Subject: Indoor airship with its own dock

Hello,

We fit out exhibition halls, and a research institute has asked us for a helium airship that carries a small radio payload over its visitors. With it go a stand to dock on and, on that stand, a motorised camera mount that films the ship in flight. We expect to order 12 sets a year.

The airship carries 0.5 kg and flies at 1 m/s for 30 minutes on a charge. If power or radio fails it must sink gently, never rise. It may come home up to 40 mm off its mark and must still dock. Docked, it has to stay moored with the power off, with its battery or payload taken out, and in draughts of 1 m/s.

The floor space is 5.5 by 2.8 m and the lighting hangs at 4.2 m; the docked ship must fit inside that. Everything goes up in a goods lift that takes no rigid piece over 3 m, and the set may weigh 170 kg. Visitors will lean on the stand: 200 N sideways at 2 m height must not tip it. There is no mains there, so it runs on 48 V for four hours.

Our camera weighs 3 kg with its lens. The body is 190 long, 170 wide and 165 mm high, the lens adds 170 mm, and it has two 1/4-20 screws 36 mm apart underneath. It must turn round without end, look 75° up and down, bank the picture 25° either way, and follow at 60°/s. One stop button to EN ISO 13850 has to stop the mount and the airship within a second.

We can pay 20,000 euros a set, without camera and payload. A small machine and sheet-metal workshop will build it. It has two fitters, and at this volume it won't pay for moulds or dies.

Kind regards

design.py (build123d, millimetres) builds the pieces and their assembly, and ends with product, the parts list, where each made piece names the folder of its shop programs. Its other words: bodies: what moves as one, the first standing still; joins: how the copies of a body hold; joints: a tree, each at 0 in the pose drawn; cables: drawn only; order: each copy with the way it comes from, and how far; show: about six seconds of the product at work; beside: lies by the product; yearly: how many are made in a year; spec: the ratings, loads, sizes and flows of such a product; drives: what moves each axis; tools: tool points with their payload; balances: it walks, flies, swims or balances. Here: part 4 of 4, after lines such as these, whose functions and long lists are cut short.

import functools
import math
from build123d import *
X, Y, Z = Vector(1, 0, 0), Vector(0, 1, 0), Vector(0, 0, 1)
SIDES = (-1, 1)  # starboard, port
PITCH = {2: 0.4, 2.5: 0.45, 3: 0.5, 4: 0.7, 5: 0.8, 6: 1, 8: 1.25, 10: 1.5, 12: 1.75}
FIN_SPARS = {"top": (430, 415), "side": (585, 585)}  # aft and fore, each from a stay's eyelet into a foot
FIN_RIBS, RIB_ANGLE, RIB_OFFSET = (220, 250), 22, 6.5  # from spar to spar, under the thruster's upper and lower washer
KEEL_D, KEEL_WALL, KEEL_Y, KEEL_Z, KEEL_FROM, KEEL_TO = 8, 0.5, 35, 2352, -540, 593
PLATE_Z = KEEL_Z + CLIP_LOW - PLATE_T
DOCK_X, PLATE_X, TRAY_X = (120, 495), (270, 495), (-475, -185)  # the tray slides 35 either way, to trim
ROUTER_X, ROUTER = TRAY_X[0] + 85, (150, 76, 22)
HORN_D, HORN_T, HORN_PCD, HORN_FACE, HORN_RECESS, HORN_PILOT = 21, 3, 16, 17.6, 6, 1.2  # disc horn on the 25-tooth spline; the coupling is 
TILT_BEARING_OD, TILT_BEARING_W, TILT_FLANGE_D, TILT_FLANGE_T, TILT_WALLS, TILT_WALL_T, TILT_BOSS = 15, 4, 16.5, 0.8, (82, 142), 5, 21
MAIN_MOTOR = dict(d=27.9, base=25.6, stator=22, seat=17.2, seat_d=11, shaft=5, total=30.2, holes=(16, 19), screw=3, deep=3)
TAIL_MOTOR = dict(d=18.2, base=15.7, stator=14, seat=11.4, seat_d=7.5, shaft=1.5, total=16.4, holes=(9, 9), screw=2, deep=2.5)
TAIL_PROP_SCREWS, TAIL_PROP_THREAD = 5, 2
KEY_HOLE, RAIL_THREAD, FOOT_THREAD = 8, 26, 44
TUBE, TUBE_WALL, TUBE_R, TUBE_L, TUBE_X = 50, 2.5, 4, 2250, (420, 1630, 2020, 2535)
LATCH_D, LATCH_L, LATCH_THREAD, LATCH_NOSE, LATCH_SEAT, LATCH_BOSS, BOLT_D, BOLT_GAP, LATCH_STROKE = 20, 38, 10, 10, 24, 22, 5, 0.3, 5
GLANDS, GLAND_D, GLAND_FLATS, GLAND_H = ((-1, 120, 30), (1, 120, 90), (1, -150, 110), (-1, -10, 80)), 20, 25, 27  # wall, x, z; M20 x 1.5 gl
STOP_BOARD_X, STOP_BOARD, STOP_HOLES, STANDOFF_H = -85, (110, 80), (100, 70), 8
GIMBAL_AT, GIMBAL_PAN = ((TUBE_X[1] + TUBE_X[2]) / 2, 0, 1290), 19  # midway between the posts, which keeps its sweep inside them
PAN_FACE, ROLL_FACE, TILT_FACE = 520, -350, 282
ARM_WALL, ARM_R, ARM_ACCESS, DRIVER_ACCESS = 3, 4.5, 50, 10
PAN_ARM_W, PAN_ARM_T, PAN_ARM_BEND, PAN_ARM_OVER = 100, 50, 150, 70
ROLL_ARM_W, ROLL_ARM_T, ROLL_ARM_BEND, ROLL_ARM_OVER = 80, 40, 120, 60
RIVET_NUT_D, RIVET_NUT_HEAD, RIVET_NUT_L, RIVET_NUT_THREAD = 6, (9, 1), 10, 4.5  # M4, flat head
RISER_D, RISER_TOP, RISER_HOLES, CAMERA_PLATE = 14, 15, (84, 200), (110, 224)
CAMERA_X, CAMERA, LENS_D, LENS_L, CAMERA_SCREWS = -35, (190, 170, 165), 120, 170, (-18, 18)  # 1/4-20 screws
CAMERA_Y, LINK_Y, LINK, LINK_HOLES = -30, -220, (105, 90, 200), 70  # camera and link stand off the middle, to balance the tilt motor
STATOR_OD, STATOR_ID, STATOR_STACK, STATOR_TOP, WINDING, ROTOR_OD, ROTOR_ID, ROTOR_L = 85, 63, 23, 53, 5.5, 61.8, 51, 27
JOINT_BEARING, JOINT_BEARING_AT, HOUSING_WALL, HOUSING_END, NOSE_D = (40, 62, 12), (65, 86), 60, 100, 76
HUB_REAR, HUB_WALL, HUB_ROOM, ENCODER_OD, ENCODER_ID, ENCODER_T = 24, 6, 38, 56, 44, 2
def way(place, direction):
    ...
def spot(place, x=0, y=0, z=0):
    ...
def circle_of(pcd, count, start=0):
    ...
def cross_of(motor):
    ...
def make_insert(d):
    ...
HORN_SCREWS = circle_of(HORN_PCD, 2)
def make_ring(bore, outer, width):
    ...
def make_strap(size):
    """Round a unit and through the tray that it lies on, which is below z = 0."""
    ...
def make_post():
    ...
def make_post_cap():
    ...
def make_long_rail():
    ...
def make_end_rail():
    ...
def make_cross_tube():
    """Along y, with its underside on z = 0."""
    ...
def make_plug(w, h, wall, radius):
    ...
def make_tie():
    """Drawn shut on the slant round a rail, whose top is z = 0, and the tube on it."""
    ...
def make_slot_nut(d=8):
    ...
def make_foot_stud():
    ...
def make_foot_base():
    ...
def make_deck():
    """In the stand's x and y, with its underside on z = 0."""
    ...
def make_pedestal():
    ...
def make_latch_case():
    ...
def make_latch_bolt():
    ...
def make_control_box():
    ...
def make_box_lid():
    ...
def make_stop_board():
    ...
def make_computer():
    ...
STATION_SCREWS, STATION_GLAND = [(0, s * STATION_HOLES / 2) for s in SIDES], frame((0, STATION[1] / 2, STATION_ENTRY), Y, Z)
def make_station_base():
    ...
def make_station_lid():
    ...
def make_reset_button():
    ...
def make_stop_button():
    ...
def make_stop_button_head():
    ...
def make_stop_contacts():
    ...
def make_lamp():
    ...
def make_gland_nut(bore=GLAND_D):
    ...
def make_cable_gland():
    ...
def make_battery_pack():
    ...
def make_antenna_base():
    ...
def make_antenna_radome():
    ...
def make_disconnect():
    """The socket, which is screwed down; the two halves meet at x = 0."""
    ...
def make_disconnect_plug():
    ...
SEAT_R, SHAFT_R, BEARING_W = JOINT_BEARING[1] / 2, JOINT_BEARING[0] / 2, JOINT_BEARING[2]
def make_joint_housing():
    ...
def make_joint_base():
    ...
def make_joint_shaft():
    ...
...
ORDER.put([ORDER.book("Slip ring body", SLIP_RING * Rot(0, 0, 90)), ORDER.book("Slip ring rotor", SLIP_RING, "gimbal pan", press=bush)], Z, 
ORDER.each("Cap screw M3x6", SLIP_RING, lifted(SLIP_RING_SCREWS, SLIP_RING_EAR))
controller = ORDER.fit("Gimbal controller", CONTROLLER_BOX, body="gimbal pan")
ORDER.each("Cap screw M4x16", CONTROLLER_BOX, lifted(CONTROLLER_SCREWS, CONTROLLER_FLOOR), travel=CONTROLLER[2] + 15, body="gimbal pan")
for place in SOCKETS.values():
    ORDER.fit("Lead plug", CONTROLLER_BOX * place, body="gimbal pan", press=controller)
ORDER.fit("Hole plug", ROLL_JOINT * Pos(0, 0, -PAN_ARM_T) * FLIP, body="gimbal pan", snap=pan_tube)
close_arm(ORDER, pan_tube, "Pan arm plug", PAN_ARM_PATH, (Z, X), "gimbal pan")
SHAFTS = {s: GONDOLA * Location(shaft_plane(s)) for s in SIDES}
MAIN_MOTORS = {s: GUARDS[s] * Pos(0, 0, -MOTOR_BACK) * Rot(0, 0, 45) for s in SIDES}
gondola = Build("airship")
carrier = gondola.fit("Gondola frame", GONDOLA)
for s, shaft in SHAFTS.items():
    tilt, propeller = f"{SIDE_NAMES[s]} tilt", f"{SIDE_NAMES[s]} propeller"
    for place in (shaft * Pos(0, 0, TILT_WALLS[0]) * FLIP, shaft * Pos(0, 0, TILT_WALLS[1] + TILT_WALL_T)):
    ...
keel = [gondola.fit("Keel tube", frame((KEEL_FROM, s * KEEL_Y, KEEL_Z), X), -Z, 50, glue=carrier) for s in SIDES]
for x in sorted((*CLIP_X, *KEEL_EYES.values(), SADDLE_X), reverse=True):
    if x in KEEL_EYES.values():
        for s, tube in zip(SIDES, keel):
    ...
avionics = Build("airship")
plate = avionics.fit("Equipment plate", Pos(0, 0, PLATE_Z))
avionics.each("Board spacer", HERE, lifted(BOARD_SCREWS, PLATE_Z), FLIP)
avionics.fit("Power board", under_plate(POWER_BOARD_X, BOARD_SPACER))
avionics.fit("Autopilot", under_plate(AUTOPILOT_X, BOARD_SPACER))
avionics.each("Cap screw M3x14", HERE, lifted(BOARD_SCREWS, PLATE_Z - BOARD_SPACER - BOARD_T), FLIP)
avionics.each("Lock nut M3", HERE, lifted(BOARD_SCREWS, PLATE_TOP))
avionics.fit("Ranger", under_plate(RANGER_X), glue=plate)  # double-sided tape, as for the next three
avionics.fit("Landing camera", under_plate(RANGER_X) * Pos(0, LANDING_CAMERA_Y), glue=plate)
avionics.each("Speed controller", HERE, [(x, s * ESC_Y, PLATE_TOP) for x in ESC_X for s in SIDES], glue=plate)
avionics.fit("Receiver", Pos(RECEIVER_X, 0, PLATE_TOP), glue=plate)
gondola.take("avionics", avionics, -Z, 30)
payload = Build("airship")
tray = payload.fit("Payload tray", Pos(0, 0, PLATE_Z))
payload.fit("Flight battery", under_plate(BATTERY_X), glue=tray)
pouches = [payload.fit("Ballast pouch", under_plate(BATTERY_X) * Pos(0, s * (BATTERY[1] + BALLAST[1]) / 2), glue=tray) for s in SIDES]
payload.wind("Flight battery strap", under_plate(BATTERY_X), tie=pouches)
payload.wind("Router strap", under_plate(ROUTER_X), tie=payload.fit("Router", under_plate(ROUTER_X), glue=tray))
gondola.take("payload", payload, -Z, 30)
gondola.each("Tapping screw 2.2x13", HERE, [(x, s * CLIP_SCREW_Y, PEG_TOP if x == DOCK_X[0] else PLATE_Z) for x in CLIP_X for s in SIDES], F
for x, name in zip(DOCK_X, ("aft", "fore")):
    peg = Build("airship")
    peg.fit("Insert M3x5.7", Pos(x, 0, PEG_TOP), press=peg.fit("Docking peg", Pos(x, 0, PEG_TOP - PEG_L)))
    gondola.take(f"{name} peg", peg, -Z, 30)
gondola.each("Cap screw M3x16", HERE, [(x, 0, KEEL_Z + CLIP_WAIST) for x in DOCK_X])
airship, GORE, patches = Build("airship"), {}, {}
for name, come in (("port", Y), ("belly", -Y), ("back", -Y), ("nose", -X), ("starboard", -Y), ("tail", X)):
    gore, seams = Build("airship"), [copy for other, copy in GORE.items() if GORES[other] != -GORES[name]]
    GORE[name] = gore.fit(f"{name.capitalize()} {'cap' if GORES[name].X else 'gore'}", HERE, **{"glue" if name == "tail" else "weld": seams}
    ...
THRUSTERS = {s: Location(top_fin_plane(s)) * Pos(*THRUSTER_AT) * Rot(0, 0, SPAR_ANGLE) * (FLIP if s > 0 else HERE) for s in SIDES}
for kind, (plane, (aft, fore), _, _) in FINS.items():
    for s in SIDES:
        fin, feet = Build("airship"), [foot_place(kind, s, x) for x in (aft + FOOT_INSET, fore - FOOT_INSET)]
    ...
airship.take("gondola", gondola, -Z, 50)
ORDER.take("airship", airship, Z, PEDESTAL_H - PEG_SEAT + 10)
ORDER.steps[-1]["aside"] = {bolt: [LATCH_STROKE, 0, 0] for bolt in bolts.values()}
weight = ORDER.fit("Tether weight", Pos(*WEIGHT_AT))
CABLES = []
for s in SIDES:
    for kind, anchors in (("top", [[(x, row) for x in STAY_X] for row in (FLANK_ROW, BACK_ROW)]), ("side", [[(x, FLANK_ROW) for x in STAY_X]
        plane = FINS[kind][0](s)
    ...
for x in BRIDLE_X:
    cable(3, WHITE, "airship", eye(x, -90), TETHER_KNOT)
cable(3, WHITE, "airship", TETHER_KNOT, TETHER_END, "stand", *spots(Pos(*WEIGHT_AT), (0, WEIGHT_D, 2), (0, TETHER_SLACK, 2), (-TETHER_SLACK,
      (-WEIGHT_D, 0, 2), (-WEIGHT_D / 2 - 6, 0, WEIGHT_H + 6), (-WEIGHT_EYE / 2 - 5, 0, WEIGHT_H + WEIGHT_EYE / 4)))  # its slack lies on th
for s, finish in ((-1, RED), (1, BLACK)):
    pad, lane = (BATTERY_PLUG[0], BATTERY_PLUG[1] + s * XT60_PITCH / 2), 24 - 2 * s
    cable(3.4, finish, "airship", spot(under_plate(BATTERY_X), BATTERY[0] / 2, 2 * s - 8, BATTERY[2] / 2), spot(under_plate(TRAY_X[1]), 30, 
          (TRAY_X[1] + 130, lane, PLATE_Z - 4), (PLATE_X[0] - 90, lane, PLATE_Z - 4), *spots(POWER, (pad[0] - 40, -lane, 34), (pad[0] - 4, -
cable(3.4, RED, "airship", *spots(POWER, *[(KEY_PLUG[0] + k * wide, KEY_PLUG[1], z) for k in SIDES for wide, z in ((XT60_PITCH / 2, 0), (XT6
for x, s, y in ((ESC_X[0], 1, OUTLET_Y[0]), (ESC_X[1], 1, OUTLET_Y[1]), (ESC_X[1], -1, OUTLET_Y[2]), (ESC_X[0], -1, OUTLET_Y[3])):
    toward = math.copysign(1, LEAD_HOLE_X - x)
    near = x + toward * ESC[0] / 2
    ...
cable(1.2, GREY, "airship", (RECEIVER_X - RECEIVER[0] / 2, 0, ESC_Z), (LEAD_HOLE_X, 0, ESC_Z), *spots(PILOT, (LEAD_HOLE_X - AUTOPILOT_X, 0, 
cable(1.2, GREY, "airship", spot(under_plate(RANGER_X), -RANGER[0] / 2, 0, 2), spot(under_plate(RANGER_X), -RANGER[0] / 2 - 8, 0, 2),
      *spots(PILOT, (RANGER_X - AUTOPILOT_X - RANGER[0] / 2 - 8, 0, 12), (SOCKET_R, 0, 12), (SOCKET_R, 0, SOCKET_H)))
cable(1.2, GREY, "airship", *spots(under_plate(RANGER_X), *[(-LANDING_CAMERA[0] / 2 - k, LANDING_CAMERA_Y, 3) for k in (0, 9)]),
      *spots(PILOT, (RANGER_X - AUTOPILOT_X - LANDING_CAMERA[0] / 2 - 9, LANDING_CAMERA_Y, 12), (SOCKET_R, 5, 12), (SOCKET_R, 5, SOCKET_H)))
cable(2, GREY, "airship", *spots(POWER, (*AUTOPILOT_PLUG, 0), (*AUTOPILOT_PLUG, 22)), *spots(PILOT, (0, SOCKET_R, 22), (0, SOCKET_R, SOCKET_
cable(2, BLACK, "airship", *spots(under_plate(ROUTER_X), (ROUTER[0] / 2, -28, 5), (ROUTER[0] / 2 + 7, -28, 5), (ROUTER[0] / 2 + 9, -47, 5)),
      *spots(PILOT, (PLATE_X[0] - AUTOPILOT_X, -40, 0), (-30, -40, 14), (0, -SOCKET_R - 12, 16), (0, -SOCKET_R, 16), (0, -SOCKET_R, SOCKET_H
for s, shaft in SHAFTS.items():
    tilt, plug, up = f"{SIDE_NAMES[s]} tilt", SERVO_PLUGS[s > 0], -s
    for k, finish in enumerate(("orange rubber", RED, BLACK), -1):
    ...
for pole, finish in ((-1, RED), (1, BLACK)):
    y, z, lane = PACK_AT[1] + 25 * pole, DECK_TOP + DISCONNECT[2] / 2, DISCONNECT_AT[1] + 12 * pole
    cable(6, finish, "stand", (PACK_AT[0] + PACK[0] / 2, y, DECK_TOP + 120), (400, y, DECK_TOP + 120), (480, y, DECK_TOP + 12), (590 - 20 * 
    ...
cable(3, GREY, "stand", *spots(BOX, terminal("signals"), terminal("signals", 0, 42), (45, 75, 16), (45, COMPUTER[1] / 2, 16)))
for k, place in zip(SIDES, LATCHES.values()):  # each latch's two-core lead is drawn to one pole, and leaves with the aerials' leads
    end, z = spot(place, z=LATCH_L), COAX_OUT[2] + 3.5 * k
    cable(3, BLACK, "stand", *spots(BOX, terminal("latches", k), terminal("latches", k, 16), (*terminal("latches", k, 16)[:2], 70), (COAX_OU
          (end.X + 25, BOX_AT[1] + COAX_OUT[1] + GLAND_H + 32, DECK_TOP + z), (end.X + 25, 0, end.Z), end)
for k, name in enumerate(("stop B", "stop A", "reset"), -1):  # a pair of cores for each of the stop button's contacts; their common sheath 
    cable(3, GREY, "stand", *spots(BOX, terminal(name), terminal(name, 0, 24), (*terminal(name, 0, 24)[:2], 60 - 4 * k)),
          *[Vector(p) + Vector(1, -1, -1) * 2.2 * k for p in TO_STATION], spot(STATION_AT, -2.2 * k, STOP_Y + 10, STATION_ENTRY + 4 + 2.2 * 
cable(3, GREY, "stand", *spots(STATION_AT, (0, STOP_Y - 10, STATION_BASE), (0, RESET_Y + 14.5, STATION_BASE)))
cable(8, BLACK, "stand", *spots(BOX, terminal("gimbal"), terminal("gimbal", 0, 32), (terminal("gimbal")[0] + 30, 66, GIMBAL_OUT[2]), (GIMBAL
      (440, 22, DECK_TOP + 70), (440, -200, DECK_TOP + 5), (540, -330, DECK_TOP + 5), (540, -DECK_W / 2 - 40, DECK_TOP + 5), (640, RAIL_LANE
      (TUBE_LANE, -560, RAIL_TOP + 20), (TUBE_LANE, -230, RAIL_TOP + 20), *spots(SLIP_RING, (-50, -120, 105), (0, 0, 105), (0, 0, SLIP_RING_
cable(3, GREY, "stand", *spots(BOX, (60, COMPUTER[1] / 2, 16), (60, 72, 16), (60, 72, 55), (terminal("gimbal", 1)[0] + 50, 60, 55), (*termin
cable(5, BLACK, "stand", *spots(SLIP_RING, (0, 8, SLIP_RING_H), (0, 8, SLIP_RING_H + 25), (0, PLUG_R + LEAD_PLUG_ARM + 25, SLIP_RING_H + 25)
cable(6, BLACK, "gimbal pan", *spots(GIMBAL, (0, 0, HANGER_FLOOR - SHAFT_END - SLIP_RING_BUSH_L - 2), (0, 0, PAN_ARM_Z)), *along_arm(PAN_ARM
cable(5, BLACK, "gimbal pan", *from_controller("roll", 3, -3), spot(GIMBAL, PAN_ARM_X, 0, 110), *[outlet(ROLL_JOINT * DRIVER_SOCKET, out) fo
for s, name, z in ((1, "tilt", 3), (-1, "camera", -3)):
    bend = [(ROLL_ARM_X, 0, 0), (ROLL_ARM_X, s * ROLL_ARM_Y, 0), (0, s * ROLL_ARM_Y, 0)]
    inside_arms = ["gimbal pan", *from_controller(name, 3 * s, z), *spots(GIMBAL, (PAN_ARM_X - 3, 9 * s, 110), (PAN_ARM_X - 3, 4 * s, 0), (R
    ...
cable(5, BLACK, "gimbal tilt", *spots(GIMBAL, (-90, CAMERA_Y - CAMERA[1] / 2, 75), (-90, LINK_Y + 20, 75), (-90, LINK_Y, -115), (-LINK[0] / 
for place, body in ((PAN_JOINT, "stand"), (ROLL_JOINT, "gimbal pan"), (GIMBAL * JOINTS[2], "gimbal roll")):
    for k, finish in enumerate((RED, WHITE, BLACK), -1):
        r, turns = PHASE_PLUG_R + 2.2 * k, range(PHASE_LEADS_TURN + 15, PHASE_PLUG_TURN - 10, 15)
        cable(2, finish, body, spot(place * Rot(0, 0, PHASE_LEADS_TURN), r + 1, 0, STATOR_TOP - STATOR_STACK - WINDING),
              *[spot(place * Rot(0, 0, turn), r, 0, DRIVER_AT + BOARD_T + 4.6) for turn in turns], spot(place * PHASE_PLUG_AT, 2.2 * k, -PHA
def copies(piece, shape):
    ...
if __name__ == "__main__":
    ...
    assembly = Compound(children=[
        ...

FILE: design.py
        *copies("Router strap", make_strap(ROUTER)),  # Router strap
        *copies("Post", make_post()),  # Post
        *copies("Post cap", make_post_cap()),  # Post cap
        *copies("Foot stud", make_foot_stud()),  # Foot stud
        *copies("Foot base", make_foot_base()),  # Foot base
        *copies("Long rail", make_long_rail()),  # Long rail
        *copies("End rail", make_end_rail()),  # End rail
        *copies("Slot nut", make_slot_nut()),  # Slot nut
        *copies("Slot nut M5", make_slot_nut(5)),  # Slot nut M5
        *copies("Cross tube", make_cross_tube()),  # Cross tube
        *copies("Tube plug", make_plug(TUBE, TUBE, TUBE_WALL, TUBE_R)),  # Tube plug
        *copies("Tie", make_tie()),  # Tie
        *copies("Deck", make_deck()),  # Deck
        *copies("Pedestal", make_pedestal()),  # Pedestal
        *copies("Latch case", make_latch_case()),  # Latch case
        *copies("Latch bolt", make_latch_bolt()),  # Latch bolt
        *copies("Control box", make_control_box()),  # Control box
        *copies("Box lid", make_box_lid()),  # Box lid
        *copies("Standoff", make_ring(3, 4.2, STANDOFF_H)),  # Standoff
        *copies("Clinch nut", make_clinch_nut()),  # Clinch nut
        *copies("Cable gland", make_cable_gland()),  # Cable gland
        *copies("Gland nut", make_gland_nut()),  # Gland nut
        *copies("Stop board", make_stop_board()),  # Stop board
        *copies("Computer", make_computer()),  # Computer
        *copies("Station base", make_station_base()),  # Station base
        *copies("Station lid", make_station_lid()),  # Station lid
        *copies("Reset button", make_reset_button()),  # Reset button
        *copies("Stop button", make_stop_button()),  # Stop button
        *copies("Stop button head", make_stop_button_head()),  # Stop button head
        *copies("Stop contacts", make_stop_contacts()),  # Stop contacts
        *copies("Lamp", make_lamp()),  # Lamp
        *copies("Lamp nut", make_ring(22, 28, 6)),  # Lamp nut
        *copies("Battery pack", make_battery_pack()),  # Battery pack
        *copies("Disconnect", make_disconnect()),  # Disconnect
        *copies("Disconnect plug", make_disconnect_plug()),  # Disconnect plug
        *copies("Antenna base", make_antenna_base()),  # Antenna base
        *copies("Antenna radome", make_antenna_radome()),  # Antenna radome
        *copies("Hanger", make_hanger()),  # Hanger
        *copies("Slip ring body", make_slip_ring_body()),  # Slip ring body
        *copies("Slip ring rotor", make_slip_ring_rotor()),  # Slip ring rotor
        *copies("Slip ring bush", make_slip_ring_bush()),  # Slip ring bush
        *copies("Joint housing", make_joint_housing()),  # Joint housing
        *copies("Joint base", make_joint_base()),  # Joint base
        *copies("Joint shaft", make_joint_shaft()),  # Joint shaft
        *copies("Rotor hub", make_rotor_hub()),  # Rotor hub
        *copies("Bearing spacer", make_bearing_spacer()),  # Bearing spacer
        *copies("Inner spacer", make_inner_spacer()),  # Inner spacer
        *copies("Idle spacer", make_idle_spacer()),  # Idle spacer
        *copies("Pilot ring", make_pilot_ring()),  # Pilot ring
        *copies("Snap ring", make_snap_ring()),  # Snap ring
        *copies("Joint bearing outer ring", make_ring(47.5, *JOINT_BEARING[1:])),  # Joint bearing outer ring
        *copies("Joint bearing inner ring", make_ring(JOINT_BEARING[0], 47, BEARING_W)),  # Joint bearing inner ring
        *copies("Torque motor stator", make_stator()),  # Torque motor stator
        *copies("Torque motor rotor", make_ring(ROTOR_ID, ROTOR_OD, ROTOR_L)),  # Torque motor rotor
        *copies("Encoder ring", make_ring(ENCODER_ID, ENCODER_OD, ENCODER_T)),  # Encoder ring
        *copies("Encoder head", make_encoder_head()),  # Encoder head
        *copies("Motor driver", make_motor_driver()),  # Motor driver
        *copies("Lead plug", make_lead_plug()),  # Lead plug
        *copies("Pan arm", make_pan_arm()),  # Pan arm
        *copies("Pan arm plug", make_plug(PAN_ARM_T, PAN_ARM_W, ARM_WALL, ARM_R)),  # Pan arm plug
        *copies("Pan arm sleeve", make_pan_arm_sleeve()),  # Pan arm sleeve
        *copies("Roll arm", make_roll_arm()),  # Roll arm
        *copies("Roll arm plug", make_plug(ROLL_ARM_T, ROLL_ARM_W, ARM_WALL, ARM_R)),  # Roll arm plug
        *copies("Roll arm sleeve", make_roll_arm_sleeve()),  # Roll arm sleeve
        *copies("Hole plug", make_hole_plug()),  # Hole plug
        *copies("Cable bush", make_cable_bush()),  # Cable bush
        *copies("Rivet nut", make_rivet_nut()),  # Rivet nut
        *copies("Gimbal controller", make_gimbal_controller()),  # Gimbal controller
        *copies("Cradle", make_cradle()),  # Cradle
        *copies("Top rod", make_top_rod()),  # Top rod
        *copies("Riser", make_riser()),  # Riser
        *copies("Camera bar", make_camera_bar()),  # Camera bar
        *copies("Camera plate", make_camera_plate()),  # Camera plate
        *copies("Camera", make_camera()),  # Camera
        *copies("Video link", make_video_link()),  # Video link
        *copies("Camera screw", make_screw("ISO4762", 6.35, 9.5)),  # Camera screw
        *copies("Button screw M4x8", make_screw("ISO7380", 4, 8)),  # Button screw M4x8
        *copies("Button screw M10x25", make_screw("ISO7380", 10, 25)),  # Button screw M10x25
        *copies("Cap screw M2x4", make_screw("ISO4762", 2, 4)),  # Cap screw M2x4
        *copies("Cap screw M2x6", make_screw("ISO4762", 2, 6)),  # Cap screw M2x6
        *copies("Cap screw M2x12", make_screw("ISO4762", 2, 12)),  # Cap screw M2x12
        *copies("Cap screw M2x16", make_screw("ISO4762", 2, 16)),  # Cap screw M2x16
        *copies("Cap screw M2.5x6", make_screw("ISO4762", 2.5, 6)),  # Cap screw M2.5x6
        *copies("Cap screw M3x6", make_screw("ISO4762", 3, 6)),  # Cap screw M3x6
        *copies("Cap screw M3x12", make_screw("ISO4762", 3, 12)),  # Cap screw M3x12
        *copies("Cap screw M3x14", make_screw("ISO4762", 3, 14)),  # Cap screw M3x14
        *copies("Cap screw M3x16", make_screw("ISO4762", 3, 16)),  # Cap screw M3x16
        *copies("Cap screw M4x16", make_screw("ISO4762", 4, 16)),  # Cap screw M4x16
        *copies("Cap screw M5x10", make_screw("ISO4762", 5, 10)),  # Cap screw M5x10
        *copies("Cap screw M5x12", make_screw("ISO4762", 5, 12)),  # Cap screw M5x12
        *copies("Cap screw M5x16", make_screw("ISO4762", 5, 16)),  # Cap screw M5x16
        *copies("Cap screw M5x50", make_screw("ISO4762", 5, 50)),  # Cap screw M5x50
        *copies("Cap screw M5x60", make_screw("ISO4762", 5, 60)),  # Cap screw M5x60
        *copies("Cap screw M6x16", make_screw("ISO4762", 6, 16)),  # Cap screw M6x16
        *copies("Cap screw M6x20", make_screw("ISO4762", 6, 20)),  # Cap screw M6x20
        *copies("Cap screw M6x35", make_screw("ISO4762", 6, 35)),  # Cap screw M6x35
        *copies("Cap screw M8x14", make_screw("ISO4762", 8, 14)),  # Cap screw M8x14
        *copies("Cap screw M8x16", make_screw("ISO4762", 8, 16)),  # Cap screw M8x16
        *copies("Cap screw M8x20", make_screw("ISO4762", 8, 20)),  # Cap screw M8x20
        *copies("Countersunk screw M3x16", make_screw("ISO10642", 3, 16)),  # Countersunk screw M3x16
        *copies("Tapping screw 2.2x13", make_screw("TAPPING", 2.2, 13)),  # Tapping screw 2.2x13
        *copies("Tapping screw 3.5x9.5", make_screw("TAPPING", 3.5, 9.5)),  # Tapping screw 3.5x9.5
        *copies("Insert M3x5.7", make_insert(3)),  # Insert M3x5.7
        *copies("Insert M8x12.7", make_insert(8)),  # Insert M8x12.7
        *copies("Insert M10x12.7", make_insert(10)),  # Insert M10x12.7
        *copies("Lock nut M3", make_nut("ISO10511 M3")),  # Lock nut M3
        *copies("Lock nut M5", make_nut("ISO10511 M5")),  # Lock nut M5
        *copies("Lock nut M6", make_nut("ISO10511 M6")),  # Lock nut M6
        *copies("Nut M2", make_nut("ISO4032 M2")),  # Nut M2
        *copies("Nut M8", make_nut("ISO4032 M8")),  # Nut M8
        *copies("Thin nut M12", make_nut("ISO4035 M12")),  # Thin nut M12
    ])


# ---------------------------------------------------------------- Product

MADE = {  # material, finish, pieces
    ("fabric", "#eeeae0 plastic"): ("Belly gore", "Back gore", "Port gore", "Starboard gore", "Nose cap", "Tail cap"),
    ("fabric", "#dedad2 plastic"): ("Load patch",),
    ("foam", "white plastic"): ("Top fin", "Side fin", "Pad"),
    ("PA12", "white plastic"): ("Eye", "Stay eyelet", "Fin foot", "Guard"),
    ("PA12", "black plastic"): ("Thruster spar", "Gondola frame", "Saddle", "Keel clip", "Keel eye", "Docking peg", "Pedestal"),
    ("acetal (POM)", "black plastic"): ("Fin washer",),
    ("phenolic laminate", "black plastic"): ("Equipment plate", "Payload tray"),
    ("FR4", "green plastic"): ("Power board", "Stop board"),
    ("aluminium 6063-T6", "aluminium"): ("Post", "Long rail", "End rail", "Cross tube"),
    ("aluminium 6061-T6", "aluminium"): ("Keel tube", "Shaft collar", "Coupling", "Joint shaft", "Rotor hub", "Bearing spacer", "Inner spacer", "Idle spacer", "Pilot ring", "Pan arm sleeve", "Roll arm sleeve"),
    ("aluminium 7075-T6", "aluminium"): ("Tilt shaft",),
    ("aluminium 6061-T6", "black anodised"): ("Joint housing", "Joint base", "Top rod", "Riser", "Camera bar"),
    ("aluminium 6061-T6", "black paint"): ("Pan arm", "Roll arm"),
    ("aluminium 5052-H32", "black paint"): ("Control box", "Box lid", "Hanger", "Cradle", "Camera plate"),
    ("aluminium 5052-H32", "#3a3a3c paint"): ("Deck",),
}
STANDARD = {"Cap screw": "ISO4762", "Button screw": "ISO7380", "Countersunk screw": "ISO10642", "Tapping screw": "TAPPING", "Nut": "ISO4032", "Lock nut": "ISO10511", "Thin nut": "ISO4035", "Insert": "INSERT"}


def threads(d, points, start, end, male=False, pitch=None):
    return [{"male": male, "d": d, "pitch": pitch or PITCH[d], "from": [x, y, start], "to": [x, y, end]} for x, y in points]


def unit(name, material, finish, grams, **more):
    return {"bought": name, "material": material, "finish": finish, "grams": grams, **more}


AXIS = [(0, 0)]
MAIN_MOTOR_NAME, TAIL_MOTOR_NAME = "brushless motor 2205, 2300 rpm/V, 11.1 V 20 A, M5 shaft", "brushless motor 1404, 3800 rpm/V, 11.1 V 12 A, T-mount"
SERVO_NAME, TORQUE_MOTOR_NAME = "hobby servo standard 55 g, metal gears, 180 deg, 1 N m at 6 V, with disc horn", "frameless torque motor kit 85 x 23, 48 V 10.5 A, 2.4 N m, 6.7 peak"
TILT_BEARING_NAME, JOINT_BEARING_NAME = "flanged ball bearing F6700ZZ, 10 x 15 x 4", "ball bearing 6908ZZ, 40 x 62 x 12, 10 kN static"
FOOT_NAME, STOP_NAME = "levelling foot M12 x 50, base 50, 450 kg", "emergency stop station 68 x 106, 40 mm latching head with 3 NC, reset button with 1 NO, 60 V 3 A"
LAMP_NAME, ANTENNA_NAME = "signal lamp 22 mm, LED, 48 V DC, white, screw terminals", "omnidirectional antenna 2.4 GHz, 6 dBi, M8 stud"
VALVE_NAME, SLIP_RING_NAME = "inflation valve with weld flange 100 and cap, bore 20, polyurethane", "capsule slip ring 22 mm, 2 x 15 A and 6 x 2 A"
ENCODER_NAME, GLAND_NAME = "absolute magnetic ring encoder 56 x 44, 18 bit, 5 V", "cable gland M20 x 1.5 with lock nut, cables to 13 mm, nylon"
LATCH_NAME, DISCONNECT_NAME = "solenoid bolt 20 x 38, M10 nose, spring locked, stroke 5, 5 N, 48 V 6 W", "battery disconnect plug pair, two poles, 120 A"
BOUGHT = {
    "Fill valve": unit(VALVE_NAME, "TPU", "#c4c6d0 plastic", 15),
    "Valve cap": unit(VALVE_NAME, "TPU", "#c4c6d0 plastic", 6),
    "Tether weight": unit("tether weight 5 kg with eye, coated", "cast iron", "black paint", 5000),
    **{f"Fin rod {n}": unit(f"carbon tube 4 x 3, {n} long", "carbon fibre", "white plastic", round(0.0083 * n, 1)) for n in {*FIN_RIBS, *FIN_SPARS["top"], *FIN_SPARS["side"]}},
    "Main motor base": unit(MAIN_MOTOR_NAME, "aluminium 7075", "black anodised", 4.1, threads=threads(3, cross_of(MAIN_MOTOR), 0, MAIN_MOTOR["deep"])),
    "Main motor windings": unit(MAIN_MOTOR_NAME, "copper on silicon steel", "copper", 12.2),
    "Main motor bell": unit(MAIN_MOTOR_NAME, "aluminium and steel", "grey anodised", 12.8, threads=threads(5, AXIS, MAIN_MOTOR["seat"], MAIN_MOTOR["total"], True)),
    "Tail motor base": unit(TAIL_MOTOR_NAME, "aluminium 7075", "black anodised", 1.3, threads=threads(2, cross_of(TAIL_MOTOR), 0, TAIL_MOTOR["deep"])),
    "Tail motor windings": unit(TAIL_MOTOR_NAME, "copper on silicon steel", "copper", 4),
    "Tail motor bell": unit(TAIL_MOTOR_NAME, "aluminium and steel", "black anodised", 4.2, threads=threads(2, circle_of(TAIL_PROP_SCREWS, 2), TAIL_MOTOR["seat"], TAIL_MOTOR["seat"] - TAIL_PROP_THREAD)),
    "Right-hand propeller": unit("propeller 127 x 114, three blades, right-hand, bore 5", "PC", "black plastic", 4),
    "Left-hand propeller": unit("propeller 127 x 114, three blades, left-hand, bore 5", "PC", "black plastic", 4),
    "Tail propeller": unit("propeller 102 x 61, two blades, reversible, T-mount", "PC", "black plastic", 1.4),
    "Servo case": unit(SERVO_NAME, "ABS", "black plastic", 53.8),
    "Servo output": unit(SERVO_NAME, "aluminium", "aluminium", 3, threads=threads(2.5, HORN_SCREWS, HORN_FACE, HORN_FACE - HORN_T)),
    "Tilt bearing outer ring": unit(TILT_BEARING_NAME, "bearing steel", "ground steel", 1.5),
    "Tilt bearing inner ring": unit(TILT_BEARING_NAME, "bearing steel", "ground steel", 0.8),
    "Autopilot": unit("autopilot board 38 x 38 with two inertial sensors, compass and barometer, 5 V", "FR4", "blue plastic", 16),
    "Speed controller": unit("brushless speed controller 20 A, 2 to 4 cells, reversible, with current limit", "FR4", "red plastic", 7),
    "Receiver": unit("radio receiver 2.4 GHz with telemetry, 5 V", "FR4", "black plastic", 2),
    "Ranger": unit("ultrasonic ranger 0.2 to 7 m, 5 V", "ABS", "black plastic", 5),
    "Landing camera": unit("landing camera with optical flow and marker tracking, 5 V", "FR4", "black plastic", 3),
    "Flight battery": unit("lithium polymer battery 11.1 V 2200 mAh 35 C with protection and thermistor, XT60 lead", "lithium pouch", "blue plastic", 188),
    "Router": unit("mobile network router 3.7 V 5 W, self-powered", "ABS", "black plastic", 240),
    "Ballast pouch": unit("ballast pouch 100 x 26 x 24, refillable, with steel shot", "fabric", "black", 135),
    "Flight battery strap": unit("hook-and-loop strap 20 x 300", "fabric", "black", 3, flexible=True),
    "Router strap": unit("hook-and-loop strap 20 x 300", "fabric", "black", 4, flexible=True),
    "Board spacer": unit("round spacer M3 x 5, bore 3.2, outside 6, nylon", "PA6", "white plastic", 0.1),
    "Foot stud": unit(FOOT_NAME, "zinc steel", "zinc steel", 71.7, threads=threads(12, AXIS, 0, 50, True)),
    "Foot base": unit(FOOT_NAME, "PA6", "black plastic", 12.3),
    "Slot nut": unit("slide-in T-slot nut, slot 10, M8, steel", "zinc steel", "zinc steel", 17.7, threads=threads(8, AXIS, 1.8, -7.5)),
    "Slot nut M5": unit("slide-in T-slot nut, slot 10, M5, steel", "zinc steel", "zinc steel", 20, threads=threads(5, AXIS, 1.8, -7.5)),
    "Post cap": unit("end cap for profile 90 x 90, slot 10", "PA6", "light grey plastic", 30),
    "Latch case": unit(LATCH_NAME, "steel and copper", "zinc steel", 70, threads=threads(LATCH_THREAD, AXIS, 0, -LATCH_NOSE, True)),
    "Latch bolt": unit(LATCH_NAME, "steel", "nickel", 6),
    "Lead plug": unit("keyed push-pull plug 9 mm, angled, 60 V 8 A", "PA6", "black plastic", 4),
    "Tube plug": unit("tube end plug or cap, plug for tube 50 x 50 x 1-2.5", "LDPE", "black plastic", 14.3),
    "Pan arm plug": unit("ribbed end plug for tube 100 x 50 x 3", "LDPE", "black plastic", 29),
    "Roll arm plug": unit("ribbed end plug for tube 80 x 40 x 3", "LDPE", "black plastic", 19),
    "Hole plug": unit("hole plug 50 mm, flat head 58, panel 0.8 to 3.2", "PA6", "light grey plastic", 7),
    "Cable bush": unit("ribbed open bush for a 24 mm hole, bore 19", "LDPE", "black plastic", 1.2),
    "Rivet nut": unit("blind rivet nut M4, flat head, sheet 0.5-3, steel", "zinc steel", "zinc steel", 1.38, threads=threads(4, AXIS, RIVET_NUT_THREAD - RIVET_NUT_L, -RIVET_NUT_L)),
    "Tie": unit("cable tie 9 x 780, nylon, 780 N", "PA6", "black plastic", 15, flexible=True),
    "Standoff": {"bought": "STANDOFF M3x8"},
    "Clinch nut": {"bought": "CLINCH M4"},
    "Cable gland": unit(GLAND_NAME, "PA6", "black plastic", 12.8, threads=threads(GLAND_D, AXIS, -9, -0.5, True, 1.5)),
    "Gland nut": unit(GLAND_NAME, "PA6", "black plastic", 2, threads=threads(GLAND_D, AXIS, 0, 6, False, 1.5)),
    "Computer": unit("fanless computer with two radios, radio enable input 5 to 24 V and a relay output, 18 to 60 V, 20 W", "aluminium", "aluminium", 650),
    "Station base": unit(STOP_NAME, "ABS", "grey plastic", 50, threads=[{"male": False, "d": GLAND_D, "pitch": 1.5, "from": list(spot(STATION_GLAND)), "to": list(spot(STATION_GLAND, z=-8))}]),
    "Station lid": unit(STOP_NAME, "ABS", "yellow plastic", 50),
    "Reset button": unit(STOP_NAME, "PA6", "blue plastic", 30),
    "Stop button": unit(STOP_NAME, "PA6", "yellow plastic", 14, threads=threads(22, AXIS, -13, -0.5, True, 1.5)),
    "Stop button head": unit(STOP_NAME, "PA6", "red plastic", 14),
    "Stop contacts": unit(STOP_NAME, "PA6", "grey plastic", 32, threads=threads(22, AXIS, -11, 0, False, 1.5)),
    "Lamp": unit(LAMP_NAME, "PC", "white plastic", 18, threads=threads(22, AXIS, -14, -0.5, True, 1.5)),
    "Lamp nut": unit(LAMP_NAME, "PA6", "black plastic", 2, threads=threads(22, AXIS, 0, 6, False, 1.5)),
    "Battery pack": unit("lithium iron phosphate battery 48 V 15 Ah, 30 A, with protection and thermistor", "steel case", "black paint", 7500),
    "Disconnect": unit(DISCONNECT_NAME, "PC", "yellow plastic", 150),
    "Disconnect plug": unit(DISCONNECT_NAME, "PC", "yellow plastic", 150),
    "Antenna base": unit(ANTENNA_NAME, "aluminium", "#1d2f9c paint", 350, threads=threads(8, AXIS, 0, -16, True)),
    "Antenna radome": unit(ANTENNA_NAME, "glass fibre", "white plastic", 60),
    "Slip ring body": unit(SLIP_RING_NAME, "PC", "black plastic", 25),
    "Slip ring rotor": unit(SLIP_RING_NAME, "PC and brass", "brass", 35),
    "Slip ring bush": unit("rubber bush 11.5 x 22.5 x 8", "rubber", "black rubber", 3),
    "Joint bearing outer ring": unit(JOINT_BEARING_NAME, "bearing steel", "ground steel", 76),
    "Joint bearing inner ring": unit(JOINT_BEARING_NAME, "bearing steel", "ground steel", 36),
    "Snap ring": unit("flat wire snap ring SB62 for a 62 bore, 1.5 thick", "spring steel", "blackened steel", 5.5, flexible=True),
    "Torque motor stator": unit(TORQUE_MOTOR_NAME, "copper on silicon steel", "copper", 464),
    "Torque motor rotor": unit(TORQUE_MOTOR_NAME, "steel ring with neodymium magnets", "nickel", 191.2),
    "Encoder ring": unit(ENCODER_NAME, "stainless steel and magnetic rubber", "blackened steel", 12),
    "Encoder head": unit(ENCODER_NAME, "FR4", "black plastic", 2),
    "Motor driver": unit("ring-shaped servo drive 78 x 26, 48 V, 12 A, 30 A peak, CAN", "FR4", "green plastic", 35),
    "Gimbal controller": unit("gimbal controller with 12 V converter, 48 V, CAN and Ethernet", "aluminium", "black paint", 450),
    "Camera": unit("box camera with zoom lens, inertial sensor and Ethernet, 12 V 25 W", "aluminium", "black paint", 3000, threads=threads(6.35, [(x, 0) for x in CAMERA_SCREWS], 0, 9, False, 1.27)),
    "Camera screw": unit("socket cap screw 1/4-20 x 3/8", "steel", "zinc steel", 5, threads=threads(6.35, AXIS, 0, -9.5, True, 1.27)),
    "Video link": unit("wireless video transmitter 5 GHz, 12 V 12 W", "aluminium", "#2c2c2e paint", 800, threads=threads(5, [(s * LINK_HOLES / 2, 0) for s in SIDES], 0, 10)),
}
PIECES = {name: {"folder": name.lower().replace(" ", "_"), "material": material, "finish": finish} for (material, finish), names in MADE.items() for name in names}
PIECES |= BOUGHT | {name: {"bought": f"{STANDARD[kind]} {size}"} for name in PLACES for kind, size in [name.rsplit(" ", 1) if " " in name else (name, "")] if kind in STANDARD}
for name in MADE["fabric", "#eeeae0 plastic"]:
    PIECES[name]["flexible"] = True
PIECES["Post"]["threads"] = threads(12, AXIS, 0, FOOT_THREAD)


def hinge(name, on, place, limits=None, axis=Z):
    return {"name": name, "type": "hinge", "on": on, "moves": name, "at": list(place.position), "axis": list(way(place, axis))} | ({"range": limits} if limits else {})


AXES = [{"name": "lift off", "type": "slide", "on": "stand", "moves": "airship", "at": [DOCK_X[0], 0, PLATE_Z], "axis": [0, 0, 1], "range": [0, 400], "lifts_off": True, "comes_out": True,
         "after": dict.fromkeys(LATCHES, LATCH_STROKE)}]
AXES += [{"name": name, "type": "slide", "on": "stand", "moves": name, "at": list(place.position), "axis": [1, 0, 0], "range": [0, LATCH_STROKE]} for name, place in LATCHES.items()]

for s, side in SIDE_NAMES.items():
    AXES += [hinge(f"{side} tilt", "airship", SHAFTS[s] * Pos(0, 0, TILT_WALLS[1]), [-90, 90], -Z * s),  # positive turns the thrust up
             hinge(f"{side} propeller", f"{side} tilt", MAIN_MOTORS[s]), hinge(f"{side} tail propeller", "airship", THRUSTERS[s])]
AXES += [hinge("gimbal pan", "stand", GIMBAL * Pos(0, 0, PAN_FACE)), hinge("gimbal roll", "gimbal pan", GIMBAL * Pos(ROLL_FACE, 0, 0), [-30, 30], X),
         hinge("gimbal tilt", "gimbal roll", GIMBAL, [-90, 90], -Y)]  # positive looks up


def flight(lift, tilt, turns, tail_turns, roll, bolts):
    sight = Vector(DOCK_X[0], 0, KEEL_Z + lift) - Vector(GIMBAL_AT)
    pan = math.degrees(math.atan2(sight.Y, sight.X)) - GIMBAL_PAN
    pitch = math.degrees(math.asin(sight.Z / sight.length) - math.asin((RISER_TOP + CAMERA[2] / 2) / sight.length))
    return {"lift off": lift, "port tilt": tilt, "starboard tilt": tilt, "port propeller": -360 * turns, "starboard propeller": 360 * turns,
            "port tail propeller": 360 * tail_turns, "starboard tail propeller": -360 * tail_turns, "gimbal pan": round(pan), "gimbal roll": roll, "gimbal tilt": round(pitch)} | dict.fromkeys(LATCHES, bolts)


product = {
    "name": "Indoor helium airship on its docking stand",
    "yearly": 12,
    "balances": True,
    "pieces": PIECES,
    "bodies": BODIES,
    "joins": JOINS,
    "joints": AXES,
    "drives": DRIVES,
    # 3.83 m3 of balloon helium lift 3.64 kg, 97% of the flying weight. The payload takes the place of router and shot, and the camera is the gimbal's own.
    "tools": [{"on": "Payload tray-1", "at": [ROUTER_X, 0, PLATE_Z], "payload_kg": 0.5}, {"on": "Camera plate-1", "at": list(GIMBAL_AT), "payload_kg": 3}],
    "cables": CABLES,
    "order": ORDER.steps,
    "beside": [weight],
    "show": [
        {"move": flight(0, 90, 3, 0, 0, LATCH_STROKE), "seconds": 3},
        {"move": flight(250, 90, 9, 3, 10, LATCH_STROKE), "seconds": 3},
        {"move": flight(0, -30, 13, 0, 0, LATCH_STROKE), "seconds": 3},
        {"move": flight(0, 0, 13, 0, 0, 0), "seconds": 0.5},
    ],
    "spec": {"grams": 149000, "volts": 48},
}
